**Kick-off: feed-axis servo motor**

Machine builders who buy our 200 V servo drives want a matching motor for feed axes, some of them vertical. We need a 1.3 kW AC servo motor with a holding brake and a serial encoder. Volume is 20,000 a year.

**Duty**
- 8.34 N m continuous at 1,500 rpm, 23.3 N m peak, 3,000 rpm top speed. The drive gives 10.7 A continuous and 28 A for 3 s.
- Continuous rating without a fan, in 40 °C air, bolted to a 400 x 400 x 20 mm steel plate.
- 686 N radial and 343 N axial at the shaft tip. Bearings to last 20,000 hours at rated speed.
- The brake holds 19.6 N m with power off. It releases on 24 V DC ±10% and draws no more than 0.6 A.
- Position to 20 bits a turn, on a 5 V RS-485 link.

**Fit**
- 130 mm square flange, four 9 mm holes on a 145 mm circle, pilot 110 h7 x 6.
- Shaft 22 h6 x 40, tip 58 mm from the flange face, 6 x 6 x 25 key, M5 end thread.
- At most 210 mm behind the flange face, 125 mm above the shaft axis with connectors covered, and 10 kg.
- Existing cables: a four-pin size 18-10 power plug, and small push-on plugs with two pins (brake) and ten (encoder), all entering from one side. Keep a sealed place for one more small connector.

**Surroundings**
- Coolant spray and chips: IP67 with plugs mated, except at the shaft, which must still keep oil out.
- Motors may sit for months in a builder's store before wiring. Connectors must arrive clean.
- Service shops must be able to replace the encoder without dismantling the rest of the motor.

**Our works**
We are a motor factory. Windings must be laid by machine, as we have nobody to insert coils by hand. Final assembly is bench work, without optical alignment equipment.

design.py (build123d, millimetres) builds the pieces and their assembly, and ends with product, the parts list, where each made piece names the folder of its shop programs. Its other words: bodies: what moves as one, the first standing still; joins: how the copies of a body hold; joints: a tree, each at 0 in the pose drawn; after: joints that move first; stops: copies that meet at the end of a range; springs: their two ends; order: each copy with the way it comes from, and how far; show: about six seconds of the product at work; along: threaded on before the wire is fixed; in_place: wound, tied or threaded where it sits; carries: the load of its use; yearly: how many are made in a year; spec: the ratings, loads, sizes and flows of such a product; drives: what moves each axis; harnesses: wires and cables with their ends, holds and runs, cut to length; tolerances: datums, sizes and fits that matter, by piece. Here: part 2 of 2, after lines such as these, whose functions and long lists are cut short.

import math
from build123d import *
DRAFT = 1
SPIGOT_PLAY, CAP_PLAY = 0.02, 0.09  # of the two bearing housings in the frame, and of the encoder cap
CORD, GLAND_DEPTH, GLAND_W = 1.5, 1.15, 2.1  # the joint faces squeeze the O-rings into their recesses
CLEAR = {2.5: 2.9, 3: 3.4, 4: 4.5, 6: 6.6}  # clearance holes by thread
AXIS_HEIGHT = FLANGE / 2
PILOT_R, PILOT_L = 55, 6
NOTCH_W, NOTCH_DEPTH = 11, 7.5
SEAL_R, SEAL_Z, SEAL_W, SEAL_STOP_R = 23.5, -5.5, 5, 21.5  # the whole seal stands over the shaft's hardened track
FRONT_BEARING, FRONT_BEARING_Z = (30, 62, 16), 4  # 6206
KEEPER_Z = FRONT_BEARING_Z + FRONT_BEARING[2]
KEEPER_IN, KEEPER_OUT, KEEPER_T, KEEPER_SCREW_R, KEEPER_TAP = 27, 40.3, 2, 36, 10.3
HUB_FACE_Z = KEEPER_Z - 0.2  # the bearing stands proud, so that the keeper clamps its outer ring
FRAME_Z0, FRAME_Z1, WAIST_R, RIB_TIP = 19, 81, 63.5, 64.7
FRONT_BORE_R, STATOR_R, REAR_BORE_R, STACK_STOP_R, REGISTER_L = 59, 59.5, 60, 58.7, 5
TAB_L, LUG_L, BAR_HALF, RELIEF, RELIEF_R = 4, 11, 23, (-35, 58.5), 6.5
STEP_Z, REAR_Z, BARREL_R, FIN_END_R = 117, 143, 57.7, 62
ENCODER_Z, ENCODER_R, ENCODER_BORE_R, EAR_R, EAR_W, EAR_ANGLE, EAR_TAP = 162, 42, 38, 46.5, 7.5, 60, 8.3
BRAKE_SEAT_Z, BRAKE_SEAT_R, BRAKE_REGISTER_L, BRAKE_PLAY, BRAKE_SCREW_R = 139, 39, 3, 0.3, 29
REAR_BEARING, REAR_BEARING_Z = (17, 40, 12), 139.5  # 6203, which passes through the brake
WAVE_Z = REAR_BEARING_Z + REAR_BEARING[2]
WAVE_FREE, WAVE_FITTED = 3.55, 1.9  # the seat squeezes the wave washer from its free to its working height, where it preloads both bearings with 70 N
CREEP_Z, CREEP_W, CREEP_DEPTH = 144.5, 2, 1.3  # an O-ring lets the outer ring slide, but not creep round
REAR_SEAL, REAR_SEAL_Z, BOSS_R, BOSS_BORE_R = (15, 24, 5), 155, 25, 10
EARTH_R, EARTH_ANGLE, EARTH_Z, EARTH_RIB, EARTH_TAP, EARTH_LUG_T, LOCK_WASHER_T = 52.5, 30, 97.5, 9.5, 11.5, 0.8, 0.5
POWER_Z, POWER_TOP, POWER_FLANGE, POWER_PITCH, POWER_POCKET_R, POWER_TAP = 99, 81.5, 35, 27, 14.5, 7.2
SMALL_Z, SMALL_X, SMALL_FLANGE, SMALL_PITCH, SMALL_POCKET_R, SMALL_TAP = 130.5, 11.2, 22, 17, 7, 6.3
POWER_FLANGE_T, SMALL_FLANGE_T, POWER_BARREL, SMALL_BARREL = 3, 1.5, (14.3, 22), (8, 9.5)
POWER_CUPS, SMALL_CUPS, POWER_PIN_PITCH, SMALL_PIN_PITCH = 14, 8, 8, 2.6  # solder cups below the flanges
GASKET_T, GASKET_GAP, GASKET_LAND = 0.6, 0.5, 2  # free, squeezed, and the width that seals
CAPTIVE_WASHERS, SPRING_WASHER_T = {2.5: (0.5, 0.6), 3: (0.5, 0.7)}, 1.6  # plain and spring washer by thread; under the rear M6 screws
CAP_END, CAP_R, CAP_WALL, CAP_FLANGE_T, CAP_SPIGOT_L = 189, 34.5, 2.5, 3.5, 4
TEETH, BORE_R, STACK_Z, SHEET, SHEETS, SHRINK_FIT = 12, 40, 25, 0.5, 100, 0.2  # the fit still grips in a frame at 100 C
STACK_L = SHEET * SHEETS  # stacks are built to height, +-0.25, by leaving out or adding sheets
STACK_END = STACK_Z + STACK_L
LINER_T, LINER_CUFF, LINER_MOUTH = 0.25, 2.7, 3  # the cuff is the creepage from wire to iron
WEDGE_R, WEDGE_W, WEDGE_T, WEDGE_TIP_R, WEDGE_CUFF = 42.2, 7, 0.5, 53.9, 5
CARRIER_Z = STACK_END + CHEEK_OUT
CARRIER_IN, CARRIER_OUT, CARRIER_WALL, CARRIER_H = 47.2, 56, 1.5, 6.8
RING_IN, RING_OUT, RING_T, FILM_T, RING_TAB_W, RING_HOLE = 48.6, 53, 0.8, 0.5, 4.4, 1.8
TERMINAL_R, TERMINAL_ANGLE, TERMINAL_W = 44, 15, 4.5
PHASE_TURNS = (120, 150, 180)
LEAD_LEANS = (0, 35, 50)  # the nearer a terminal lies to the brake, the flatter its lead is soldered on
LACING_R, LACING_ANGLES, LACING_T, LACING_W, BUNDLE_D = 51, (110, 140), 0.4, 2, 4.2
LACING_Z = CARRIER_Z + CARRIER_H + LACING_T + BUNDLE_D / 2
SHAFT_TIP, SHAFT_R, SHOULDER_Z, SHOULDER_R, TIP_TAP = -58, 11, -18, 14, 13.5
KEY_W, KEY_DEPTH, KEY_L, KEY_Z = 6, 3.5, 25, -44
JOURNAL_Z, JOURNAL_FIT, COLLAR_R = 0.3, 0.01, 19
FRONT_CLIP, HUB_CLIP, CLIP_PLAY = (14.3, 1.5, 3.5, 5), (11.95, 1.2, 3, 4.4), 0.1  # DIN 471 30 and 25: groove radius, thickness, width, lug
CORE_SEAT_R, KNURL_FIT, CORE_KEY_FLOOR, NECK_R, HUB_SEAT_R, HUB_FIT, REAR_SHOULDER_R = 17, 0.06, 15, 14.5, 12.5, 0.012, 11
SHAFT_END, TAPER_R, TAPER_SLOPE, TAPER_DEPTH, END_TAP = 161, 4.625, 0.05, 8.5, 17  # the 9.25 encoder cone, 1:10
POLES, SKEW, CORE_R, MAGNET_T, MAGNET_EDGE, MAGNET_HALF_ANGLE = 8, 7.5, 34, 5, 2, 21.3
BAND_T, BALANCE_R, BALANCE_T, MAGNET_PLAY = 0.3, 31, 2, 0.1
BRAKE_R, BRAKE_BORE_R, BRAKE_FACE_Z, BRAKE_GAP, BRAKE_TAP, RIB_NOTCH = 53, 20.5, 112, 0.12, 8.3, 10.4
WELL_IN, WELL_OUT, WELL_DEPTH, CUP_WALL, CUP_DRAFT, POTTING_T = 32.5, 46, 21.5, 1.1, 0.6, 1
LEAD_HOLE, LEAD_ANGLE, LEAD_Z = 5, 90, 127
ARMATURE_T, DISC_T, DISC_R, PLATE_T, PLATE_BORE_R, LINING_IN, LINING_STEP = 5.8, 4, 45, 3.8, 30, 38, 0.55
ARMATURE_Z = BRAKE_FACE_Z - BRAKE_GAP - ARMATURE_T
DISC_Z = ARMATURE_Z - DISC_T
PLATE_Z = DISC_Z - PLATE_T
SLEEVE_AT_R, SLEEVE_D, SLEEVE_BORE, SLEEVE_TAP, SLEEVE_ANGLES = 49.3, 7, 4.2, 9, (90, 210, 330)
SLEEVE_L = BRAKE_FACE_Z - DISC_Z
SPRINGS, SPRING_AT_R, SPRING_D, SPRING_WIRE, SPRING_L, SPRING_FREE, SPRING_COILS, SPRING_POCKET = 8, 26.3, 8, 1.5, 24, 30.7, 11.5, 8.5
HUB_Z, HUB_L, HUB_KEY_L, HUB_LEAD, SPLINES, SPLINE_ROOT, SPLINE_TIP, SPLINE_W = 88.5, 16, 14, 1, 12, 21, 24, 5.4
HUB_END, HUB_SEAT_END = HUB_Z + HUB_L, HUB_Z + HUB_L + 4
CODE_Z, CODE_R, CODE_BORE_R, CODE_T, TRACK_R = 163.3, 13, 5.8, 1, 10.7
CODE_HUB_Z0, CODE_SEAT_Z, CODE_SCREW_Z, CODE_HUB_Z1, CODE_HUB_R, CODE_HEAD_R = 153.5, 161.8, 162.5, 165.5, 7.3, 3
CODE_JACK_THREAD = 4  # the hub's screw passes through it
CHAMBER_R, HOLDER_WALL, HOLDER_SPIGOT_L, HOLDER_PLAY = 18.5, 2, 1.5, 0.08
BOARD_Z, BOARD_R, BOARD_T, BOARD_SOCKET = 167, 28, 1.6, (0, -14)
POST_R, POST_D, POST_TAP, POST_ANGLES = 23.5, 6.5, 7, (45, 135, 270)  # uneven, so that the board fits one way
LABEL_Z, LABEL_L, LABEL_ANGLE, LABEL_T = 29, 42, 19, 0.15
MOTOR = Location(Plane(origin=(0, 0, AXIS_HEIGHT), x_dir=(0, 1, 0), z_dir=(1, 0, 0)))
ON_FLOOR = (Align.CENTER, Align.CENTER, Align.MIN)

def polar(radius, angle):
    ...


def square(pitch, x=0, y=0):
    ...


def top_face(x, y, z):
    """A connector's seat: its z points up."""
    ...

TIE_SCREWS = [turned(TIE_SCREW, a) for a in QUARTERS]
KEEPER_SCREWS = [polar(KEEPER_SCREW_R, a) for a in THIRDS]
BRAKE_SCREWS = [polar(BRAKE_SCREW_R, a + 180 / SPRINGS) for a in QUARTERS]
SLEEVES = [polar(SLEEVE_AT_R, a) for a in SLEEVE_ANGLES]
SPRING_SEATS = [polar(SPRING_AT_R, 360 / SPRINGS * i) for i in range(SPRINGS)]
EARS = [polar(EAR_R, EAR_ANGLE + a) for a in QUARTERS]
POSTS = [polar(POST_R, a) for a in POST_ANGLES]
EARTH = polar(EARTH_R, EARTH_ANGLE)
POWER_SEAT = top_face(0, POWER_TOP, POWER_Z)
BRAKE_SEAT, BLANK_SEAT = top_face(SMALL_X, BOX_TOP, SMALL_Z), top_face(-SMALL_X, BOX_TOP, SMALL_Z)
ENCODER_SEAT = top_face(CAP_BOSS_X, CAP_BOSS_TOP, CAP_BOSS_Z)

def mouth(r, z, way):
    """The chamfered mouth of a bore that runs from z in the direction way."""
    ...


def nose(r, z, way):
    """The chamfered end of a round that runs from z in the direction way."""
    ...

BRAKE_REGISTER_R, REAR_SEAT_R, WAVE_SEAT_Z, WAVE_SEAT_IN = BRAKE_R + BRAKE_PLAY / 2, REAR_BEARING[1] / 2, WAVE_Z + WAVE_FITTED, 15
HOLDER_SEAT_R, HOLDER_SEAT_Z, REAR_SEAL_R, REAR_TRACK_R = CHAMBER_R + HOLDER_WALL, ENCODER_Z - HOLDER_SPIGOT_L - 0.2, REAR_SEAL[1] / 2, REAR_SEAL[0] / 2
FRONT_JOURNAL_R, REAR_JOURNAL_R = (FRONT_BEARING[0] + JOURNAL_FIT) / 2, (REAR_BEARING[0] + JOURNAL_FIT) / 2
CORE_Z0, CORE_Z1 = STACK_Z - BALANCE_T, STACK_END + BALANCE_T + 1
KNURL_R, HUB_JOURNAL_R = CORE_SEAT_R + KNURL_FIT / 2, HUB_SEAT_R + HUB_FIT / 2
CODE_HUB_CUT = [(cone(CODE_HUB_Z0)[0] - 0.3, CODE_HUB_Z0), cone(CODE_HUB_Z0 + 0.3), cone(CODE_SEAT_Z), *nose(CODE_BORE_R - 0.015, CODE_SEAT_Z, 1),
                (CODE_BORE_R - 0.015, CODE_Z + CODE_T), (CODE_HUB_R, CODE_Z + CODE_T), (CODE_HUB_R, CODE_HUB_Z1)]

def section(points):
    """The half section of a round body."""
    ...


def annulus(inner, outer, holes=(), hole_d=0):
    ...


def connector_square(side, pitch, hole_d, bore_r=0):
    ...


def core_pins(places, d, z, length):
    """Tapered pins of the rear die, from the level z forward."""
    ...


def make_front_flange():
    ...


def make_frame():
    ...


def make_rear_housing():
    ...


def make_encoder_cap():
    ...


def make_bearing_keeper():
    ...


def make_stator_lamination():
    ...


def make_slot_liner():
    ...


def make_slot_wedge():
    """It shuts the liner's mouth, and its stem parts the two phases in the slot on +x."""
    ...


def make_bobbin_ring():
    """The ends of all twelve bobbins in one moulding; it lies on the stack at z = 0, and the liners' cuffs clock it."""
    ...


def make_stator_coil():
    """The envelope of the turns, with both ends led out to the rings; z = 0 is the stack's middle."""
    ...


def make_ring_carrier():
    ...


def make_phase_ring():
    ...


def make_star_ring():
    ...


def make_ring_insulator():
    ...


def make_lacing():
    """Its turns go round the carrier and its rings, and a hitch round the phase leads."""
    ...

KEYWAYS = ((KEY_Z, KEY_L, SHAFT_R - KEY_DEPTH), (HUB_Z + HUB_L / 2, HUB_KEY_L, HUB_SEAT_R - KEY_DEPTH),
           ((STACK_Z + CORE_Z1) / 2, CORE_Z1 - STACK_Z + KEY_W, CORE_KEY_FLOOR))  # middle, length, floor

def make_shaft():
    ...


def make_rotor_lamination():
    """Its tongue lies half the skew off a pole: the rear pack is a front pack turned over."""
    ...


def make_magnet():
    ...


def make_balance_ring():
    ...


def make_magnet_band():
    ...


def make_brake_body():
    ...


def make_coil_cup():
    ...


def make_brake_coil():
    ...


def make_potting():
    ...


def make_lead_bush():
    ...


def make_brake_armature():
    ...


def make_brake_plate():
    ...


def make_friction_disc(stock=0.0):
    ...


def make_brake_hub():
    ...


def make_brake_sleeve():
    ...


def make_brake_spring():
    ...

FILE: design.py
# ---- Encoder
def make_encoder_hub():
    """Its screw draws it into the shaft's cone, which centres it and carries its torque; a larger screw in its own thread jacks it out."""
    with BuildPart() as hub:
        revolve(section([*CODE_HUB_CUT, (CODE_HEAD_R, CODE_HUB_Z1), (CODE_HEAD_R, CODE_SCREW_Z), (CODE_JACK_THREAD / 2, CODE_SCREW_Z), (CODE_JACK_THREAD / 2, CODE_HUB_Z0)]), Axis.Z)
    return hub.part


def make_board_holder():
    """It centres the board, keeps it off the housing's metal and heat, and walls the optics in."""
    pilot, floor, nest = HOLDER_SEAT_R - HOLDER_PLAY, ENCODER_Z + HOLDER_WALL, BOARD_R + HOLDER_PLAY
    foot, lip = ENCODER_Z - HOLDER_SPIGOT_L, BOARD_Z + BOARD_T
    with BuildPart() as holder:
        revolve(section([(CHAMBER_R, ENCODER_Z), (CHAMBER_R + 0.05, foot), *nose(pilot, foot, 1), (pilot, ENCODER_Z), (nest + HOLDER_WALL, ENCODER_Z), (nest + HOLDER_WALL - 0.15, lip),
                         *mouth(nest + 0.05, lip, -1), (nest - 0.05, floor, 0.5), (HOLDER_SEAT_R, floor, 0.5), (HOLDER_SEAT_R - 0.1, BOARD_Z), (CHAMBER_R + 0.15, BOARD_Z)]), Axis.Z)
        with BuildSketch(Plane.XY.offset(floor)), Locations(*POSTS):
            Circle(POST_D / 2 + 0.2)
        extrude(amount=BOARD_Z - floor, taper=DRAFT)
        add(core_pins(POSTS, CLEAR[2.5] + 0.3, BOARD_Z, BOARD_Z - ENCODER_Z), mode=Mode.SUBTRACT)
    return holder.part


def make_code_disc():
    with BuildPart() as disc:
        extrude(annulus(CODE_BORE_R, CODE_R), CODE_T)
    return disc.part


def make_encoder_board():
    with BuildPart() as board:
        Cylinder(BOARD_R, BOARD_T, align=ON_FLOOR)
        with Locations(*POSTS):
            Hole(1.35)
    return board.part


# ---- Connectors, their gaskets and caps
ENCODER_PINS = [(SMALL_PIN_PITCH * (i - (count - 1) / 2), SMALL_PIN_PITCH * row) for row, count in ((-1, 3), (0, 4), (1, 3)) for i in range(count)]
BRAKE_PINS = [(-2, 0), (2, 0)]
POWER_PINS = dict(zip("DCBA", square(POWER_PIN_PITCH)))  # insert 18-10: on the mating face, A to D run clockwise from the key


def make_power_receptacle():
    """MIL-DTL-5015 box receptacle 18-10P; the flange's underside is z = 0."""
    r, top = POWER_BARREL
    thread = [p for i in range(10) for p in ((r, 6.5 + 1.41 * i), (r - 0.6, 7.1 + 1.41 * i), (r, 7.7 + 1.41 * i))]  # 1-1/8-18 UNEF as rings
    with BuildPart() as shell:
        extrude(connector_square(POWER_FLANGE, POWER_PITCH, CLEAR[3]), POWER_FLANGE_T)
        revolve(section([(0, -8), (12.5, -8), (12.5, 0), (r, 0), *thread, *nose(r, top, -1)[::-1], (12.2, top), (12.2, 6), (0, 6)]), Axis.Z)
        with Locations((-12, 0, 6)):  # polarising key
            Box(2.4, 2, top - 8, align=ON_FLOOR)
        with Locations(*[(*p, -POWER_CUPS) for p in POWER_PINS.values()]):
            Cylinder(1.2, POWER_CUPS + top - 3, align=ON_FLOOR)
            Cylinder(1.9, POWER_CUPS, align=ON_FLOOR)
    return shell.part


def small_receptacle(pins, pin_d):
    """CM10 push-on box receptacle."""
    r, top = SMALL_BARREL
    with BuildPart() as shell:
        extrude(connector_square(SMALL_FLANGE, SMALL_PITCH, CLEAR[2.5]), SMALL_FLANGE_T)
        revolve(section([(0, -5), (6.5, -5), (6.5, 0), (r, 0), (r, 4.5), (r - 0.7, 4.5), (r - 0.7, 6), (r, 6), *nose(r, top, -1)[::-1], (6.2, top), (6.2, 2), (0, 2)]), Axis.Z)
        with Locations((-6.2, 0, 2)):  # polarising key
            Box(1.6, 1.5, top - 3, align=ON_FLOOR)
        with Locations(*[(*p, -SMALL_CUPS) for p in pins]):
            Cylinder(pin_d / 2, SMALL_CUPS + top - 2, align=ON_FLOOR)
    return shell.part


def make_brake_receptacle():
    return small_receptacle(BRAKE_PINS, 1.6)


def make_encoder_receptacle():
    return small_receptacle(ENCODER_PINS, 1)


def make_blanking_plate():
    with BuildPart() as plate:
        extrude(connector_square(SMALL_FLANGE, SMALL_PITCH, CLEAR[2.5]), SMALL_FLANGE_T)
    return plate.part


def make_power_gasket():
    with BuildPart() as gasket:
        extrude(connector_square(POWER_FLANGE, POWER_PITCH, CLEAR[3], POWER_POCKET_R), GASKET_T)
    return gasket.part


def make_small_gasket():
    with BuildPart() as gasket:
        extrude(connector_square(SMALL_FLANGE, SMALL_PITCH, CLEAR[2.5], SMALL_POCKET_R), GASKET_T)
    return gasket.part


def dust_cap(barrel_r, depth, wall, peak):
    """A soft cap with a pointed crown; the barrel's rim meets it at z = 0."""
    r = barrel_r + wall
    with BuildPart() as cap:
        revolve(section([(barrel_r, -depth), (r, -depth), (r - 0.25, peak * 0.28, r * 0.36), (r * 0.22, peak * 0.8, r * 0.2), (0.7, peak, 0.8), (0, peak),
                         (0, peak * 0.85 - wall), (barrel_r - 2.5, peak * 0.42 - wall), (barrel_r - 0.2, -0.3)]), Axis.Z)
    return cap.part


def make_power_dust_cap():
    return dust_cap(POWER_BARREL[0], POWER_BARREL[1] - POWER_FLANGE_T, 1.6, 9.5)


def make_small_dust_cap():
    return dust_cap(SMALL_BARREL[0], SMALL_BARREL[1] - SMALL_FLANGE_T, 1.2, 5)


def make_label():
    with BuildPart() as label:
        with BuildSketch():
            add(annulus(WAIST_R, WAIST_R + LABEL_T))
            Polygon((0, 0), polar(70, 180 - LABEL_ANGLE / 2), polar(70, 180 + LABEL_ANGLE / 2), align=None, mode=Mode.INTERSECT)
        extrude(amount=LABEL_L)
    return label.part


# ---- Standard parts
def make_cap_screw(d, length):
    """ISO 4762."""
    head, key = {3: (5.5, 2.5), 4: (7, 3), 6: (10, 5)}[d]
    with BuildPart() as screw:
        revolve(section([(0, -length), (0.4 * d, -length), (d / 2, 0.1 * d - length), (d / 2, 0), (head / 2, 0), (head / 2, 0.9 * d), (0.45 * head, d), (0, d)]), Axis.Z)
        with BuildSketch(Plane.XY.offset(d)):
            RegularPolygon(key / 2, 6, major_radius=False)
        extrude(amount=-0.55 * d, mode=Mode.SUBTRACT)
    return screw.part


def make_pan_screw(d, length):
    """ISO 7045."""
    head, high = {2.5: (5, 2.1), 3: (5.6, 2.4)}[d]
    with BuildPart() as screw:
        revolve(section([(0, -length), (0.4 * d, -length), (d / 2, 0.1 * d - length), (d / 2, 0), (head / 2, 0), (head / 2, high, high / 2), (0, high)]), Axis.Z)
        with BuildSketch(Plane.XY.offset(high)):
            Rectangle(d, d / 4)
            Rectangle(d / 4, d)
        extrude(amount=-0.6 * high, mode=Mode.SUBTRACT)
    return screw.part


def make_washer_screw(d, length):
    """A pan head screw with its captive plain and spring washers, JIS B 1188; the plain washer bears at z = 0."""
    plain, spring = CAPTIVE_WASHERS[d]
    with BuildPart() as screw:
        with Locations((0, 0, plain + spring)):
            add(make_pan_screw(d, length))
        Cylinder(d, plain, align=ON_FLOOR)
        Cylinder(0.9 * d, plain + spring, align=ON_FLOOR)
    return screw.part


def make_spring_washer():
    """DIN 7980, for M6, pressed flat."""
    with BuildPart() as washer:
        with BuildSketch():
            add(annulus(3.05, 4.95))
            Rectangle(0.5, 6, align=(Align.CENTER, Align.MIN), mode=Mode.SUBTRACT)
        extrude(amount=SPRING_WASHER_T)
    return washer.part


def make_button_screw(length):
    """ISO 7380, M4."""
    with BuildPart() as screw:
        revolve(section([(0, -length), (1.6, -length), (2, 0.4 - length), (2, 0), (3.8, 0), (3.8, 0.35), (2.9, 1.6, 3), (1.55, 2.2), (0, 2.2)]), Axis.Z)
        with BuildSketch(Plane.XY.offset(2.2)):
            RegularPolygon(1.25, 6, major_radius=False)
        extrude(amount=-1.3, mode=Mode.SUBTRACT)
    return screw.part


def make_bearing_ring(size, outer):
    bore, outside, width = size
    split = (bore + 0.32 * (outside - bore)) / 2
    with BuildPart() as ring:
        extrude(annulus(split + 0.05, outside / 2) if outer else annulus(bore / 2, split), width)
        chamfer(ring.edges().filter_by(GeomType.CIRCLE).group_by(SortBy.RADIUS)[-1 if outer else 0], 0.6)
        with Locations((0, 0, width / 2)):
            Torus(split, width / 4 + 0.05 * outer, mode=Mode.SUBTRACT if outer else Mode.ADD)
    return ring.part


def make_o_ring(bore_r):
    with BuildPart() as ring:
        Torus(bore_r + CORD / 2, CORD / 2)
    return ring.part


def make_shaft_seal(shaft_r, bore_r, width):
    """DIN 3760 A; the spring faces +z."""
    room, span = bore_r - shaft_r, min(width, bore_r - shaft_r)
    case = [(0.93, 0), (1, 0.1), (1, 0.9), (0.93, 1), (0.76, 1), (0.72, 0.95), (0.72, 0.28)]
    lip = [(0.3, 0.28), (0.25, 0.42), (0.3, 0.56), (0.41, 0.6), (0.41, 0.72), (0.36, 0.88), (0.3, 0.95), (0.23, 0.95), (0, 0.72), (0.205, 0.28), (0.22, 0)]
    with BuildPart() as seal:
        revolve(section([(shaft_r + a * room, b * width) for a, b in case] + [(shaft_r + a * span, b * width) for a, b in lip]), Axis.Z)
    return seal.part


def make_circlip(r, thick, width, lug):
    """DIN 471."""
    across = 4.1
    down = math.sqrt((r + lug - 2) ** 2 - across ** 2)
    with BuildPart() as ring:
        with BuildSketch() as flat:
            with Locations((0, 0.2 * width)):
                Circle(r + 0.8 * width)
            with Locations((-across, -0.6 * r), (across, -0.6 * r)):
                Rectangle(4, r + lug, align=(Align.CENTER, Align.MAX))
            Circle(r + lug, mode=Mode.INTERSECT)
            Circle(r, mode=Mode.SUBTRACT)
            Rectangle(4.2, r + 2 * lug, align=(Align.CENTER, Align.MAX), mode=Mode.SUBTRACT)
            fillet(flat.vertices(), 0.15 * width)
            with Locations((-across, -down), (across, -down)):
                Circle(1, mode=Mode.SUBTRACT)
        extrude(amount=thick)
    return ring.part


def make_wave_washer():
    """Three waves, pressed to the working height."""
    thick = 0.5
    wave = (WAVE_FITTED - thick) / 2
    rims = [Edge.make_spline([(*polar(r, a), wave + wave * math.cos(math.radians(3 * a))) for a in range(0, 360, 10)], periodic=True) for r in (16.6, 19.8)]
    with BuildPart() as washer:
        extrude(Face.make_surface_from_curves(*rims), amount=thick, dir=(0, 0, 1))
    return washer.part


def make_lock_washer():
    """DIN 6797 A 4.3, pressed flat."""
    with BuildPart() as washer:
        with BuildSketch():
            add(annulus(2.15, 4))
            with PolarLocations(4, 8):
                Rectangle(2, 1, mode=Mode.SUBTRACT)
        extrude(amount=LOCK_WASHER_T)
    return washer.part


def make_key(length):
    """DIN 6885 A."""
    with BuildPart() as key:
        with BuildSketch():
            SlotOverall(length, KEY_W)
        extrude(amount=KEY_W)
        chamfer(key.edges().filter_by(Plane.XY), 0.3)
    return key.part


# ---- Places in the product
def at(z, xy=(0, 0), turn=0, flip=False):
    """On the motor's axis or beside it; flip points the piece's z to the front."""
    return MOTOR * Location((*xy, z), (0, 0, turn)) * Rot(180 * flip, 0, 0)


def on(seat, lift=0.0, xy=(0, 0)):
    return MOTOR * Location(seat) * Pos(*xy, lift)


def point(xy, z):
    return [z, xy[0], xy[1] + AXIS_HEIGHT]


TOOTH_ANGLES = [360 / TEETH * i for i in range(TEETH)]
RING_LEVELS = [CARRIER_Z + CARRIER_WALL + i * (RING_T + FILM_T) for i in range(4)]  # star, U, V, W
MAGNET_ANGLES = [360 / POLES * i + side * SKEW / 2 for side in (-1, 1) for i in range(POLES)]
PACK = SHEETS // 2
SMALL_SEATS = (BRAKE_SEAT, BLANK_SEAT, ENCODER_SEAT)
GASKET_LIFT = (GASKET_GAP - GASKET_T) / 2

if __name__ == "__main__":
    stator_sheet, rotor_sheet, bobbin, coil, magnet = make_stator_lamination(), make_rotor_lamination(), make_bobbin_ring(), make_stator_coil(), make_magnet()
    phase_ring, insulator, balance_ring, sleeve, spring = make_phase_ring(), make_ring_insulator(), make_balance_ring(), make_brake_sleeve(), make_brake_spring()
    liner, wedge, lacing, small_gasket, small_cap = make_slot_liner(), make_slot_wedge(), make_lacing(), make_small_gasket(), make_small_dust_cap()
    m6x25, m4x10, m3x10, spring_washer = make_cap_screw(6, 25), make_cap_screw(4, 10), make_cap_screw(3, 10), make_spring_washer()
    button_m4, button_m4_long, pan_m25 = make_button_screw(10), make_button_screw(20), make_pan_screw(2.5, 12)
    sems_m3, sems_m25 = make_washer_screw(3, 10), make_washer_screw(2.5, 8)
    assembly = Compound(children=[
        at(0) * make_front_flange(),  # Front flange-1
        at(0) * make_frame(),  # Frame-1
        at(0) * make_rear_housing(),  # Rear housing-1
        at(0) * make_encoder_cap(),  # Encoder cap-1
        *[at(NOTCH_DEPTH, p, flip=True) * m6x25 for p in TIE_SCREWS],  # Frame screw
        *[at(FRAME_Z1 + LUG_L + SPRING_WASHER_T, p) * m6x25 for p in TIE_SCREWS],  # Frame screw
        *[at(FRAME_Z1 + LUG_L, p) * spring_washer for p in TIE_SCREWS],  # Spring washer
        *[at(ENCODER_Z + CAP_FLANGE_T, p) * m3x10 for p in EARS],  # Cap screw
        at(FRAME_Z0 + GLAND_DEPTH / 2) * make_o_ring(FRONT_BORE_R),  # Front O-ring-1
        at(FRAME_Z1 - GLAND_DEPTH / 2) * make_o_ring(REAR_BORE_R),  # Rear O-ring-1
        at(ENCODER_Z - GLAND_DEPTH / 2) * make_o_ring(ENCODER_BORE_R),  # Cap O-ring-1
        at(CREEP_Z + CREEP_W / 2) * make_o_ring(REAR_SEAT_R),  # Bearing O-ring-1
        at(SEAL_Z + SEAL_W, flip=True) * make_shaft_seal(SHOULDER_R, SEAL_R, SEAL_W),  # Shaft seal-1
        at(REAR_SEAL_Z + REAR_SEAL[2], flip=True) * make_shaft_seal(REAR_TRACK_R, REAR_SEAL_R, REAR_SEAL[2]),  # Encoder seal-1
        at(FRONT_BEARING_Z) * make_bearing_ring(FRONT_BEARING, True),  # Front bearing outer ring-1
        at(FRONT_BEARING_Z) * make_bearing_ring(FRONT_BEARING, False),  # Front bearing inner ring-1
        at(REAR_BEARING_Z) * make_bearing_ring(REAR_BEARING, True),  # Rear bearing outer ring-1
        at(REAR_BEARING_Z) * make_bearing_ring(REAR_BEARING, False),  # Rear bearing inner ring-1
        at(KEEPER_Z) * make_bearing_keeper(),  # Bearing keeper-1
        *[at(KEEPER_Z + KEEPER_T, p) * button_m4 for p in KEEPER_SCREWS],  # Keeper screw with thread lock
        at(FRONT_BEARING_Z - FRONT_CLIP[1]) * make_circlip(*FRONT_CLIP),  # Circlip-1
        at(HUB_END) * make_circlip(*HUB_CLIP),  # Hub circlip-1
        at(WAVE_Z) * make_wave_washer(),  # Wave washer-1
        *[at(STACK_Z + SHEET * i) * stator_sheet for i in range(SHEETS)],  # Stator lamination
        *[at(STACK_Z - LINER_CUFF, turn=a) * liner for a in TOOTH_ANGLES],  # Slot liner
        *[at(STACK_Z - WEDGE_CUFF, turn=a + 180 / TEETH) * wedge for a in TOOTH_ANGLES],  # Slot wedge
        at(STACK_Z, flip=True) * bobbin,  # Bobbin ring-1
        at(STACK_END) * bobbin,  # Bobbin ring-2
        *[at(STACK_Z + STACK_L / 2, turn=a) * coil for a in TOOTH_ANGLES],  # Stator coil
        at(CARRIER_Z) * make_ring_carrier(),  # Ring carrier-1
        at(RING_LEVELS[0]) * make_star_ring(),  # Star ring-1
        *[at(z, turn=a) * phase_ring for z, a in zip(RING_LEVELS[1:], PHASE_TURNS)],  # Phase ring
        *[at(z + RING_T) * insulator for z in RING_LEVELS],  # Ring insulator
        *[at(0, turn=a) * lacing for a in LACING_ANGLES],  # Lead lacing
        at(0) * make_shaft(),  # Shaft-1
        on(top_face(0, KEYWAYS[0][2], KEYWAYS[0][0])) * make_key(KEY_L),  # Output key-1
        on(top_face(0, KEYWAYS[1][2], KEYWAYS[1][0])) * make_key(HUB_KEY_L),  # Hub key-1
        *[at(STACK_Z + SHEET * i) * rotor_sheet for i in range(PACK)],  # Rotor lamination
        *[at(STACK_Z + SHEET * (i + 1), turn=180, flip=True) * rotor_sheet for i in range(PACK, SHEETS)],  # Rotor lamination
        *[at(STACK_Z + (i // POLES * STACK_L + MAGNET_PLAY) / 2, turn=a) * magnet for i, a in enumerate(MAGNET_ANGLES)],  # Rotor magnet
        *[at(z) * balance_ring for z in (CORE_Z0, STACK_END)],  # Balance ring
        at(STACK_Z) * make_magnet_band(),  # Magnet band-1
        at(0) * make_brake_body(),  # Brake body-1
        at(0) * make_coil_cup(),  # Coil cup-1
        at(0) * make_brake_coil(),  # Brake coil-1
        at(0) * make_potting(),  # Potting-1
        on(top_face(0, WELL_OUT, LEAD_Z)) * make_lead_bush(),  # Lead bush-1
        *[at(BRAKE_FACE_Z - BRAKE_GAP, p) * spring for p in SPRING_SEATS],  # Brake spring
        at(ARMATURE_Z) * make_brake_armature(),  # Brake armature-1
        at(DISC_Z) * make_friction_disc(),  # Friction disc-1
        at(PLATE_Z) * make_brake_plate(),  # Brake plate-1
        at(HUB_Z) * make_brake_hub(),  # Brake hub-1
        *[at(DISC_Z, p) * sleeve for p in SLEEVES],  # Brake sleeve
        *[at(PLATE_Z, p, flip=True) * button_m4_long for p in SLEEVES],  # Plate screw with thread lock
        *[at(REAR_Z, p) * m4x10 for p in BRAKE_SCREWS],  # Brake screw with thread lock
        at(EARTH_Z - EARTH_LUG_T, EARTH, flip=True) * make_lock_washer(),  # Earth lock washer-1
        at(EARTH_Z - EARTH_LUG_T - LOCK_WASHER_T, EARTH, flip=True) * button_m4,  # Earth screw-1
        at(0) * make_encoder_hub(),  # Encoder hub-1
        at(CODE_SCREW_Z) * make_cap_screw(3, 16),  # Hub screw with thread lock-1
        at(CODE_Z) * make_code_disc(),  # Encoder disc-1
        at(0) * make_board_holder(),  # Board holder-1
        at(BOARD_Z) * make_encoder_board(),  # Encoder board-1
        *[at(BOARD_Z + BOARD_T, p) * pan_m25 for p in POSTS],  # Board screw with thread lock
        on(POWER_SEAT, GASKET_LIFT) * make_power_gasket(),  # Power gasket-1
        *[on(seat, GASKET_LIFT) * small_gasket for seat in SMALL_SEATS],  # Small gasket
        on(POWER_SEAT, GASKET_GAP) * make_power_receptacle(),  # Power receptacle-1
        on(BRAKE_SEAT, GASKET_GAP) * make_brake_receptacle(),  # Brake receptacle-1
        on(BLANK_SEAT, GASKET_GAP) * make_blanking_plate(),  # Blanking plate-1
        on(ENCODER_SEAT, GASKET_GAP) * make_encoder_receptacle(),  # Encoder receptacle-1
        *[on(POWER_SEAT, GASKET_GAP + POWER_FLANGE_T, p) * sems_m3 for p in square(POWER_PITCH)],  # Power screw
        *[on(seat, GASKET_GAP + SMALL_FLANGE_T, p) * sems_m25 for seat in SMALL_SEATS for p in square(SMALL_PITCH)],  # Connector screw
        on(POWER_SEAT, GASKET_GAP + POWER_BARREL[1]) * make_power_dust_cap(),  # Power dust cap-1
        *[on(seat, GASKET_GAP + SMALL_BARREL[1]) * small_cap for seat in (BRAKE_SEAT, ENCODER_SEAT)],  # Small dust cap
        at(LABEL_Z) * make_label(),  # Label-1
    ])


def copies(name, last, first=1):
    return [f"{name}-{i}" for i in range(first, last + 1)]


def made(folder, material, finish, **more):
    return {"folder": folder, "material": material, "finish": finish, **more}


def bought(name, material, finish, grams, **more):
    return {"bought": name, "material": material, "finish": finish, "grams": grams, **more}


def washer_screw(d, pitch, length, grams):
    thread = {"male": True, "d": d, "pitch": pitch, "from": [0, 0, 0], "to": [0, 0, sum(CAPTIVE_WASHERS[d]) - length]}
    return bought(f"pan head screw with captive washers, JIS B 1188 M{d}x{length}", "steel", "zinc steel", grams, threads=[thread])


def put(names, way, travel):
    return {"put": [names] if isinstance(names, str) else names, "from": way, "travel": travel}


def stacked(sheets):
    return [{"put": sheets[:1]}, *[put(name, REAR, 20) for name in sheets[1:]]]


def fits(face, *rounds, faces=(), place=0.05):
    """Datum A is a face at (radius, z), and B the first of the rounds, each (radius, z, fit), with its position zone if it stays as cast; faces are placed from A."""
    places = [[r, 0, z] for r, z, *_ in (face, *rounds)]
    return {"general": "ISO 2768-mK", "datums": places[:2],
            "features": [*[{"at": spot, "size": fit, "position": zone[0] if zone else 0.03} for spot, (_, _, fit, *zone) in zip(places[1:], rounds)],
                         *[{"at": [r, 0, z], "place": place} for r, z in faces]]}


def radial(angle):
    return [0, *polar(1, angle)]


def laced(angle, radius=LACING_R):
    """A point in the air between the winding's rings and the brake."""
    return point(polar(radius, angle), LACING_Z)


def leaning(angle, lean):
    """The way out of the terminal at this angle: to the rear, and along the rings toward the lacing."""
    rearward, along = polar(1, lean)
    return [rearward, *polar(along, angle - 90)]


def solder_cups(receptacle, seat, depth, pins):
    cups = {pin: on(seat, GASKET_GAP - depth, xy).position for pin, xy in pins.items()}
    return {"on": receptacle, "by": "solder", "at": list(sum(cups.values(), Vector()) / len(cups)), "out": [0, 0, -1], "pins": {pin: list(p) for pin, p in cups.items()}}


FRONT, REAR, ABOVE = [-1, 0, 0], [1, 0, 0], [0, 0, 1]
BLACK = "#161616 paint"
STATOR_SHEETS, ROTOR_SHEETS, MAGNETS = copies("Stator lamination", SHEETS), copies("Rotor lamination", SHEETS), copies("Rotor magnet", 2 * POLES)
COILS, LACINGS = copies("Stator coil", TEETH), copies("Lead lacing", len(LACING_ANGLES))
RING_STACK = ["Ring carrier-1", "Star ring-1", "Ring insulator-1", "Phase ring-1", "Ring insulator-2", "Phase ring-2", "Ring insulator-3", "Phase ring-3", "Ring insulator-4"]
PACKS = {"front pack": ROTOR_SHEETS[:PACK], "rear pack": ROTOR_SHEETS[PACK:]}
FRONT_BEARING_NAME, REAR_BEARING_NAME = "deep-groove ball bearing 6206-2RS C3, 30 x 62 x 16", "deep-groove ball bearing 6203-2RS C3, 17 x 40 x 12"

product = {
    "name": "AC servo motor, 130 mm flange, 1.3 kW, with holding brake",
    "yearly": 20000,
    "pieces": {
        "Front flange": made("front_flange", "aluminium A380", BLACK),
        "Frame": made("frame", "aluminium 6063-T6", BLACK),
        "Rear housing": made("rear_housing", "aluminium A380", BLACK),
        "Encoder cap": made("encoder_cap", "aluminium A380", BLACK),
        "Bearing keeper": made("bearing_keeper", "steel DC01", "zinc steel"),
        "Stator lamination": made("stator_lamination", "electrical steel M400-50A", "steel"),
        "Bobbin ring": made("bobbin_ring", "PPS-GF40", "#b9a57c plastic"),
        "Ring carrier": made("ring_carrier", "PPS-GF40", "#b9a57c plastic"),
        "Star ring": made("star_ring", "copper", "copper"),
        "Phase ring": made("phase_ring", "copper", "copper"),

        "Ring insulator": made("ring_insulator", "silicone", "white plastic"),  # glass-reinforced sheet, class H
        "Shaft": made("shaft", "steel C45", "bright steel"),
        "Rotor lamination": made("rotor_lamination", "electrical steel M400-50A", "steel"),
        "Balance ring": made("balance_ring", "brass C260", "brass"),
        "Brake body": made("brake_body", "mild steel S235", "zinc steel"),
        "Coil cup": made("coil_cup", "PBT-GF30 V0", "#d9cfa8 plastic"),
        "Brake spring": made("brake_spring", "spring steel", "blackened steel"),
        "Brake armature": made("brake_armature", "mild steel S235", "blackened steel"),
        "Friction disc": made("friction_disc", "bakelite", "#4a3a2c plastic"),  # phenolic friction compound, 0.35 at least on steel up to 150 C
        "Brake plate": made("brake_plate", "mild steel S235", "blackened steel"),
        "Brake hub": made("brake_hub", "sintered steel", "steel"),
        "Brake sleeve": made("brake_sleeve", "stainless steel 303", "stainless steel"),
        "Encoder hub": made("encoder_hub", "stainless steel 303", "stainless steel"),
        "Board holder": made("board_holder", "PPS-GF40", "black plastic"),
        "Encoder board": made("encoder_board", "FR4", "green plastic"),
        "Blanking plate": made("blanking_plate", "aluminium 5052-H32", BLACK),
        "Power gasket": made("power_gasket", "rubber NBR", "black rubber"),
        "Small gasket": made("small_gasket", "rubber NBR", "black rubber"),
        "Power dust cap": made("power_dust_cap", "TPE", "#0b0909 plastic"),
        "Small dust cap": made("small_dust_cap", "TPE", "#0b0909 plastic"),
        "Stator coil": bought("enamelled copper winding wire 0.6 mm, grade 1, class H, 130 turns", "copper", "copper", 51),
        "Slot liner": bought("aramid slot insulation paper 0.25 mm, class F", "paper", "#e8dfc4 plastic", 0.6),  # cut and folded off the roll as it goes in
        "Slot wedge": bought("aramid slot wedge and phase separator, T strip 0.5 mm, class F", "paper", "#e8dfc4 plastic", 0.6),
        "Lead lacing": bought("braided glass lacing cord, class H", "glass fibre", "#e8dfc4 plastic", 0.1),
        "Brake coil": bought("self-bonding copper winding wire 0.355 mm, class F, 1200 turns in layers: brake coil 24 V 11.2 W, 19.6 N m", "copper", "copper", 262),
        "Potting": bought("epoxy potting resin", "epoxy", "black plastic", 4),
        "Lead bush": bought("silicone grommet sleeve 5 x 3 x 7", "silicone", "white rubber", 0.1),
        "Rotor magnet": bought("NdFeB arc magnet N45SH, 26 x 25 x 5, nickel plated", "NdFeB", "nickel", 19.9),
        "Magnet band": bought("glass-fibre epoxy banding tape 0.3 mm", "glass fibre", "#c9c58a plastic", 6),
        "Encoder disc": bought("reflective glass code disc for iC-PZ2656, 26 x 11.6 x 1", "glass", "chrome", 1.1),
        "Power receptacle": bought("CE05-2A18-10PD-D sealed box receptacle, IP67, 4 pins, 500 V 23 A", "aluminium", "#202224 paint", 38),
        "Brake receptacle": bought("CM10-R2P box receptacle, 2 pins, 200 V 5 A", "zinc", "#202224 paint", 14),
        "Encoder receptacle": bought("CM10-R10P box receptacle, 10 pins, 200 V 3 A", "zinc", "#202224 paint", 15),
        "Label": bought("self-adhesive polyester label 42 x 21", "PET", "white plastic", 0.2),
        "Front bearing outer ring": bought(FRONT_BEARING_NAME, "bearing steel 100Cr6", "bright steel", 135),
        "Front bearing inner ring": bought(FRONT_BEARING_NAME, "bearing steel 100Cr6", "bright steel", 65),
        "Rear bearing outer ring": bought(REAR_BEARING_NAME, "bearing steel 100Cr6", "bright steel", 46),
        "Rear bearing inner ring": bought(REAR_BEARING_NAME, "bearing steel 100Cr6", "bright steel", 19),
        "Shaft seal": bought("rotary shaft seal 28 x 47 x 5, type A, nbr", "rubber", "#6b5a3c rubber", 12),
        "Encoder seal": bought("rotary shaft seal 15 x 24 x 5, type A, fkm", "rubber", "#6b5a3c rubber", 3),
        "Circlip": bought("shaft circlip DIN 471 30 x 1.5, groove 28.6 x 1.6", "spring steel", "blackened spring steel", 3.2, flexible=True),
        "Hub circlip": bought("shaft circlip DIN 471 25 x 1.2, groove 23.9 x 1.3", "spring steel", "blackened spring steel", 1.9, flexible=True),
        "Wave washer": bought(f"wave spring washer for bearing 6203, 39.6 x 33.2 x 0.5, 70 N at {WAVE_FITTED} mm working height, {WAVE_FREE} mm free, 43 N/mm", "spring steel", "bright steel", 1.4, flexible=True),
        "Spring washer": bought("spring lock washer DIN 7980 for M6, 9.9 x 6.1 x 1.6", "spring steel", "zinc steel", 0.6),
        "Output key": bought("parallel key DIN6885 A 6 x 6 x 25, steel C45", "steel C45", "bright steel", 6.7),
        "Hub key": bought("parallel key DIN6885 A 6 x 6 x 14, steel C45", "steel C45", "bright steel", 3.6),
        "Earth lock washer": bought("toothed lock washer DIN 6797 A 4.3", "spring steel", "zinc steel", 0.1),
        "Front O-ring": {"bought": "ORING 118x1.5"},
        "Rear O-ring": {"bought": "ORING 120x1.5"},
        "Bearing O-ring": {"bought": "ORING 40x1.5"},
        "Cap O-ring": {"bought": "ORING 76x1.5"},
        "Frame screw": {"bought": "ISO4762 M6x25", "finish": "zinc steel"},
        "Cap screw": {"bought": "ISO4762 M3x10", "finish": "zinc steel"},
        "Keeper screw with thread lock": {"bought": "ISO7380 M4x10"},
        "Brake screw with thread lock": {"bought": "ISO4762 M4x10"},
        "Earth screw": {"bought": "ISO7380 M4x10", "finish": "zinc steel"},
        "Hub screw with thread lock": {"bought": "ISO4762 M3x16"},
        "Plate screw with thread lock": {"bought": "ISO7380 M4x20"},
        "Power screw": washer_screw(3, 0.5, 10, 1.1),
        "Connector screw": washer_screw(2.5, 0.45, 8, 0.7),
        "Board screw with thread lock": {"bought": "ISO7045 M2.5x12", "finish": "zinc steel"},
    },
    "bodies": {
        "stator": ["Frame-1"],
        "rotor": ["Shaft-1", "Output key-1", "Hub key-1", *ROTOR_SHEETS, *MAGNETS, *copies("Balance ring", 2), "Magnet band-1", "Circlip-1", "Hub circlip-1", "Brake hub-1",
                  "Front bearing inner ring-1", "Rear bearing inner ring-1", "Friction disc-1", "Encoder hub-1", "Hub screw with thread lock-1", "Encoder disc-1"],  # the friction disc also floats along its hub
        "armature": ["Brake armature-1"],
    },
    "joins": [
        *[[sheet, "Frame-1", "press"] for sheet in STATOR_SHEETS],  # the frame is shrunk on at 180 C
        *[[a, b, "glue"] for pack in (STATOR_SHEETS, *PACKS.values()) for a, b in zip(pack, pack[1:])],  # bonding varnish
        # Class F varnish, drawn in under vacuum, fills the coils and bonds liners, wedges, bobbins, coils and rings; each piece is joined to one or two of its neighbours
        *[[name, STATOR_SHEETS[SHEETS // 2], "glue"] for name in copies("Slot liner", TEETH)],
        *[[wedge, liner, "glue"] for wedge, liner in zip(copies("Slot wedge", TEETH), copies("Slot liner", TEETH))],
        *[[name, STATOR_SHEETS[-i], "glue"] for i, name in enumerate(copies("Bobbin ring", 2))],
        *[[name, ring, "glue"] for name in COILS for ring in copies("Bobbin ring", 2)],
        ["Ring carrier-1", "Bobbin ring-2", "glue"],
        *[[name, "Ring carrier-1", "tie"] for name in LACINGS],
        *[[a, b, "glue"] for a, b in zip(RING_STACK, RING_STACK[1:])],
        *[[name, ring, "solder"] for i, name in enumerate(COILS) for ring in ("Star ring-1", f"Phase ring-{(i - PHASE_TURNS[0] * TEETH // 360) % 3 + 1}")],
        *[[name, "Shaft-1", "press"] for name in (*ROTOR_SHEETS, *copies("Balance ring", 2), "Brake hub-1", "Front bearing inner ring-1", "Rear bearing inner ring-1")],
        *[[name, "Shaft-1", "press"] for name in ("Output key-1", "Hub key-1")],  # tapped into P9 keyways, and drawn size on size
        *[[name, ROTOR_SHEETS[SHEETS // 4 + i // POLES * SHEETS // 2], "glue"] for i, name in enumerate(MAGNETS)],  # to all sheets under it
        *[[name, ROTOR_SHEETS[-i], "glue"] for i, name in enumerate(copies("Balance ring", 2))],
        *[["Magnet band-1", name, "glue"] for name in MAGNETS],  # wound wet, and cured
        ["Shaft seal-1", "Front flange-1", "press"], ["Encoder seal-1", "Rear housing-1", "press"],
        ["Coil cup-1", "Brake body-1", "glue"], ["Brake coil-1", "Coil cup-1", "glue"], ["Potting-1", "Brake coil-1", "glue"], ["Potting-1", "Coil cup-1", "glue"],
        ["Lead bush-1", "Brake body-1", "glue"], ["Encoder disc-1", "Encoder hub-1", "glue"], ["Label-1", "Frame-1", "glue"],
        ["Power dust cap-1", "Power receptacle-1", "press"], ["Small dust cap-1", "Brake receptacle-1", "press"], ["Small dust cap-2", "Encoder receptacle-1", "press"],
    ],
    "joints": [
        {"name": "shaft", "type": "hinge", "on": "stator", "moves": "rotor", "at": point((0, 0), 0), "axis": REAR, "after": {"brake": BRAKE_GAP}},
        {"name": "brake", "type": "slide", "on": "stator", "moves": "armature", "at": point((0, 0), ARMATURE_Z), "axis": REAR, "range": [0, BRAKE_GAP]},
    ],
    "stops": [{"joint": "brake", "at": 0, "between": ["Brake armature-1", "Friction disc-1"]},
              {"joint": "brake", "at": BRAKE_GAP, "between": ["Brake armature-1", "Brake body-1"]}],
    "springs": [{"copy": name, "from": ["stator", point(p, BRAKE_FACE_Z - BRAKE_GAP + SPRING_L)], "to": ["armature", point(p, BRAKE_FACE_Z - BRAKE_GAP)]}
                for name, p in zip(copies("Brake spring", SPRINGS), SPRING_SEATS)],
    "drives": [{"joint": "shaft", "by": ["Stator coil-1", "Rotor magnet-1"], "rated": 8.34, "peak": 23.3, "speed": 18000, "brake": True}],
    "carries": [{"on": ["Shaft-1"], "newtons": 686}],  # the rated radial load
    # The servo amplifier, its stop circuit and the brake's relay stand in the machine's cabinet; the wiring ends at the receptacles.
    # Motor: three phases of 200 V from the amplifier, 10.7 A rated and 28 A for 3 s, by harness Power; the frame is earthed by harness Earth.
    # Brake: 24 V DC, 0.47 A from the relay, by harness Brake.
    # Encoder: 5 V DC, 0.15 A at most from the amplifier, and an RS-485 pair, by harness Encoder; the board makes its own 3.3 V.
    "harnesses": [
        # The leads lie under the windows, and are drawn up through them as the housing goes on; they are soldered to the receptacles outside
        {"name": "Power", "after": "Ring insulator-4",
         "ends": {**{phase: {"on": f"Phase ring-{i + 1}", "by": "solder", "at": point(polar(TERMINAL_R, PHASE_TURNS[i] + TERMINAL_ANGLE), RING_LEVELS[i + 1] + RING_T),
                             "out": leaning(PHASE_TURNS[i] + TERMINAL_ANGLE, LEAD_LEANS[i])}
                     for i, phase in enumerate("uvw")},
                  "socket": solder_cups("Power receptacle-1", POWER_SEAT, POWER_CUPS, {pin: POWER_PINS[pin] for pin in "ABC"})},
         "holds": {name: {"by": lacing, "at": laced(angle), "along": radial(angle - 90)} for name, lacing, angle in zip(("high", "low"), LACINGS, LACING_ANGLES)},
         "runs": [["w", 47, laced(170), "low", 27, "high"], ["v", 23, "low"], ["u", 27, "high"],
                  ["high", 66, point((-9, 54), 94), point((0, 57), 90), point((10, 60), 95), point((10, 61), 105), point((3, 59), 106), "socket"]],
         "wires": [[phase.upper(), f"{phase}.1", f"socket.{pin}", f"AWG16 {colour} PTFE 600 V", 10.7] for phase, pin, colour in zip("uvw", "ABC", ("red", "white", "blue"))]},
        {"name": "Earth", "after": "Earth screw-1",
         "ends": {"lug": {"on": "Earth screw-1", "by": "ring M4", "at": point(EARTH, EARTH_Z), "out": radial(EARTH_ANGLE + 100), "row": FRONT},
                  "socket": solder_cups("Power receptacle-1", POWER_SEAT, POWER_CUPS, {"D": POWER_PINS["D"]})},
         "runs": [["lug", 74, laced(50), laced(68), point((8, 55), 91), point((0, 59), 87), point((-8, 61), 90), "socket"]],
         "wires": [["PE", "lug.1", "socket.D", "AWG16 green-yellow PTFE 600 V"]]},
        {"name": "Brake", "after": "Brake screw with thread lock-4",
         "ends": {"coil": {"on": "Brake coil-1", "by": "lead", "at": point(polar(WELL_OUT - CUP_WALL - 0.2, LEAD_ANGLE), LEAD_Z), "out": radial(LEAD_ANGLE), "row": REAR, "pitch": 1},
                  "socket": solder_cups("Brake receptacle-1", BRAKE_SEAT, SMALL_CUPS, dict(zip("12", BRAKE_PINS)))},
         "runs": [["coil", 58, point((0, 54.5), LEAD_Z), point((-12, 58), 125), point((-16, 58), 131), point((-9, 57), 135), point((0, 55.3), 133), point((8, 56), 131), "socket"]],
         "wires": [["BK1", "coil.1", "socket.1", "AWG24 yellow PTFE", 0.47], ["BK2", "coil.2", "socket.2", "AWG24 yellow PTFE", 0.47]]},
        {"name": "Encoder", "after": "Board screw with thread lock-3",
         "ends": {"board": {"board": "Encoder board-1", "ref": "J1"},
                  "socket": solder_cups("Encoder receptacle-1", ENCODER_SEAT, SMALL_CUPS, {str(pin): ENCODER_PINS[pin - 1] for pin in (1, 2, 4, 9, 10)})},
         "runs": [{"via": ["board", 85, point((12, -12), 182), point((19, 0), 181), point((9, 11), 180), point((-8, 14), 178), "socket"], "cover": "twisted"}],
         "wires": [[net, f"board.{i + 1}", f"socket.{pin}", f"AWG28 {colour} PTFE", amps] for i, (net, pin, colour, amps) in
                   enumerate((("+5V", 4, "red", 0.15), ("GND", 9, "black", 0.15), ("PS", 1, "blue", 0.03), ("PSN", 2, "white", 0.03), ("FG", 10, "green", 0)))]},
    ],
    "order": [
        {"put": ["Front flange-1"]},
        put(["Front bearing outer ring-1", "Front bearing inner ring-1"], REAR, 30),
        put("Bearing keeper-1", REAR, 20),
        put(copies("Keeper screw with thread lock", 3), REAR, 20),
        *[{"group": name, "steps": stacked(sheets)} for name, sheets in PACKS.items()],
        {"group": "rotor", "steps": [
            {"put": ["Shaft-1"]},
            *[put(name, REAR, 140) for name in ("Balance ring-1", "@front pack", "@rear pack")],
            *[put(name, radial(angle), 20) for name, angle in zip(MAGNETS, MAGNET_ANGLES)],
            put("Balance ring-2", REAR, 90),
            {"put": ["Magnet band-1"], "in_place": "wound"},
            put("Hub key-1", ABOVE, 35),
            put("Brake hub-1", REAR, 80),
            put("Hub circlip-1", REAR, 65),
            put(["Rear bearing outer ring-1", "Rear bearing inner ring-1"], REAR, 30)]},
        put("@rotor", REAR, 95),
        put("Circlip-1", FRONT, 70),
        put("Shaft seal-1", FRONT, 70),
        put("Front O-ring-1", REAR, 150),
        {"group": "wound stator", "steps": [
            *stacked(STATOR_SHEETS),
            put("Frame-1", FRONT, 75),  # on a mandrel whose key in a slot, and pin in a screw hole, clock the two
            put(copies("Slot liner", TEETH), REAR, 70),
            put("Bobbin ring-1", FRONT, 20),
            put("Bobbin ring-2", REAR, 20),
            {"put": COILS, "in_place": "wound"},
            put(copies("Slot wedge", TEETH), REAR, 75),
            *[put(name, REAR, 20) for name in RING_STACK],
            {"put": LACINGS, "in_place": "tied"}]},
        put("@wound stator", REAR, 150),
        put(copies("Frame screw", 4), FRONT, 35),
        {"group": "brake", "steps": [
            {"put": ["Brake body-1"]},
            put("Coil cup-1", FRONT, 30),
            put("Brake coil-1", FRONT, 30),
            put("Lead bush-1", ABOVE, 15),
            {"put": ["Potting-1"], "in_place": "poured"},
            put(copies("Brake spring", SPRINGS), FRONT, 35),
            put("Brake armature-1", FRONT, 20),
            put(copies("Brake sleeve", 3), FRONT, 20),
            put("Friction disc-1", FRONT, 20),
            put("Brake plate-1", FRONT, 20),
            put(copies("Plate screw with thread lock", 3), FRONT, 25)]},
        {"group": "housing", "steps": [
            {"put": ["Rear housing-1"]},
            put("Wave washer-1", FRONT, 85),
            put("Bearing O-ring-1", FRONT, 75),
            put("@brake", FRONT, 70),
            put(copies("Brake screw with thread lock", 4), REAR, 35),
            put("Earth lock washer-1", FRONT, 40),
            put("Earth screw-1", FRONT, 40),
            put("Rear O-ring-1", FRONT, 15)]},
        put("@housing", REAR, 95),  # with 24 V on the coil, so that the disc is free to find the hub's teeth
        put(copies("Spring washer", 4), REAR, 35),
        put(copies("Frame screw", 8, 5), REAR, 35),
        put("Power gasket-1", ABOVE, 20),
        put("Power receptacle-1", ABOVE, 25),
        put(copies("Power screw", 4), ABOVE, 30),
        put(copies("Small gasket", 2), ABOVE, 20),
        put(["Brake receptacle-1", "Blanking plate-1"], ABOVE, 20),
        put(copies("Connector screw", 8), ABOVE, 20),
        put("Encoder seal-1", REAR, 20),
        {"group": "code wheel", "steps": [{"put": ["Encoder hub-1"]}, put("Encoder disc-1", FRONT, 15)]},
        put("@code wheel", REAR, 20),
        put("Hub screw with thread lock-1", REAR, 25),
        put("Board holder-1", REAR, 20),
        put("Encoder board-1", REAR, 20),
        put(copies("Board screw with thread lock", 3), REAR, 15),
        {"group": "cap", "steps": [
            {"put": ["Encoder cap-1"]},
            put("Cap O-ring-1", FRONT, 15),
            put("Small gasket-3", ABOVE, 15),
            put("Encoder receptacle-1", ABOVE, 20),
            put(copies("Connector screw", 12, 9), ABOVE, 20)]},
        put("@cap", REAR, 30),
        put(copies("Cap screw", 4), REAR, 35),
        put("Output key-1", ABOVE, 15),
        put("Label-1", [0, -1, 0], 10),
        put(["Power dust cap-1", *copies("Small dust cap", 2)], ABOVE, 30),
    ],
    "tolerances": {
        "Front flange": fits((PILOT_R + 4, 0), (PILOT_R, -3, "h7"), (FRONT_BEARING[1] / 2, KEEPER_Z - 3, "JS7"), (FRONT_BORE_R - SPIGOT_PLAY / 2, FRAME_Z0 + 3, "js7"), (SEAL_R, -3, "H8"),
                             faces=[(WAIST_R - 1, FRAME_Z0), (KEEPER_SCREW_R - 3, HUB_FACE_Z), (FRONT_BEARING[1] / 2 - 1, FRONT_BEARING_Z)], place=0.03),
        "Frame": fits((WAIST_R - 1, FRAME_Z0), (FRONT_BORE_R, FRAME_Z0 + 3, "H7"), (STATOR_R, STACK_Z + 3, "H7"), (REAR_BORE_R, FRAME_Z1 - 3, "H7"),
                      faces=[(WAIST_R - 0.5, FRAME_Z1), (FRONT_BORE_R + 1, FRAME_Z0 + GLAND_DEPTH), (REAR_BORE_R + 1, FRAME_Z1 - GLAND_DEPTH)], place=0.03),
        "Rear housing": fits((WAIST_R - 1, FRAME_Z1), (REAR_BORE_R - SPIGOT_PLAY / 2, FRAME_Z1 - 3, "js7"), (REAR_SEAT_R, WAVE_Z - 3, "H7"), (REAR_SEAT_R + CREEP_DEPTH, CREEP_Z + 1, "H9"),
                             (BRAKE_REGISTER_R, BRAKE_SEAT_Z - 1, "JS13", 0.5), (REAR_SEAL_R, REAR_SEAL_Z + 2, "H8"), (HOLDER_SEAT_R, ENCODER_Z - 1, "H8"), (ENCODER_BORE_R, ENCODER_Z - 3, "JS8"),
                             faces=[(BRAKE_SEAT_R - 3, BRAKE_SEAT_Z), (REAR_SEAT_R - 2, WAVE_SEAT_Z), (ENCODER_R - 1, ENCODER_Z), (BOSS_R - 2, ENCODER_Z), (ENCODER_BORE_R + 1, ENCODER_Z - GLAND_DEPTH)]),
        "Encoder cap": fits((ENCODER_R - 1, ENCODER_Z), (ENCODER_BORE_R - CAP_PLAY / 2, ENCODER_Z - 3, "js8")),
        "Shaft": fits((COLLAR_R - 2, KEEPER_Z), (FRONT_JOURNAL_R, KEEPER_Z - 3, "js5"), (REAR_JOURNAL_R, WAVE_Z - 3, "js5"), (SHAFT_R, SHOULDER_Z - 3, "h6"), (HUB_JOURNAL_R, HUB_Z + 3, "js5"),
                      faces=[(NECK_R - 1, HUB_Z), (REAR_SHOULDER_R - 1, REAR_BEARING_Z), (REAR_TRACK_R - 1.5, SHAFT_END)]),  # the cone is gauged from the end face
        "Brake hub": fits((SPLINE_ROOT - 3, 0), (HUB_SEAT_R, HUB_L / 2, "JS6")),
        # These three set the brake's gap, 0.12 +-0.035
        "Brake sleeve": fits((SLEEVE_BORE / 2 + 0.5, 0), faces=[(SLEEVE_BORE / 2 + 0.5, SLEEVE_L)], place=0.01),
        "Brake armature": fits((DISC_R, 0), faces=[(DISC_R, ARMATURE_T)], place=0.01),
        "Friction disc": fits((DISC_R - 3, 0), faces=[(DISC_R - 3, DISC_T)], place=0.015),
        "Board holder": fits((HOLDER_SEAT_R + 2, ENCODER_Z), faces=[(CHAMBER_R + 1, BOARD_Z)], place=0.08),
        "Encoder hub": fits((CODE_HUB_R - 0.5, CODE_Z + CODE_T), (CODE_BORE_R - 0.015, CODE_Z, "js7")),
    },
    "show": [{"move": {"brake": BRAKE_GAP}, "seconds": 0.4}, {"move": {"shaft": 90}, "seconds": 0.8}, {"move": {"shaft": -180}, "seconds": 1.2},
             {"move": {"shaft": 1080}, "seconds": 3.2}, {"move": {"brake": 0}, "seconds": 0.4}],
    # IP67 holds with the plugs mated, and not at the shaft
    "spec": {"size": [247, 130, None], "grams": 9000, "volts": 200, "watts": 1300, "rpm": 3000, "ip": 67, "mates": [["Front flange-1", "PCD 145"]],
             "loads": [{"on": "Shaft-1", "newtons": 686, "way": [0, 0, -1], "at": point((0, 0), SHAFT_TIP)},
                       {"on": "Shaft-1", "newtons": 343, "way": REAR, "at": point((0, 0), SHAFT_TIP)}]},
}
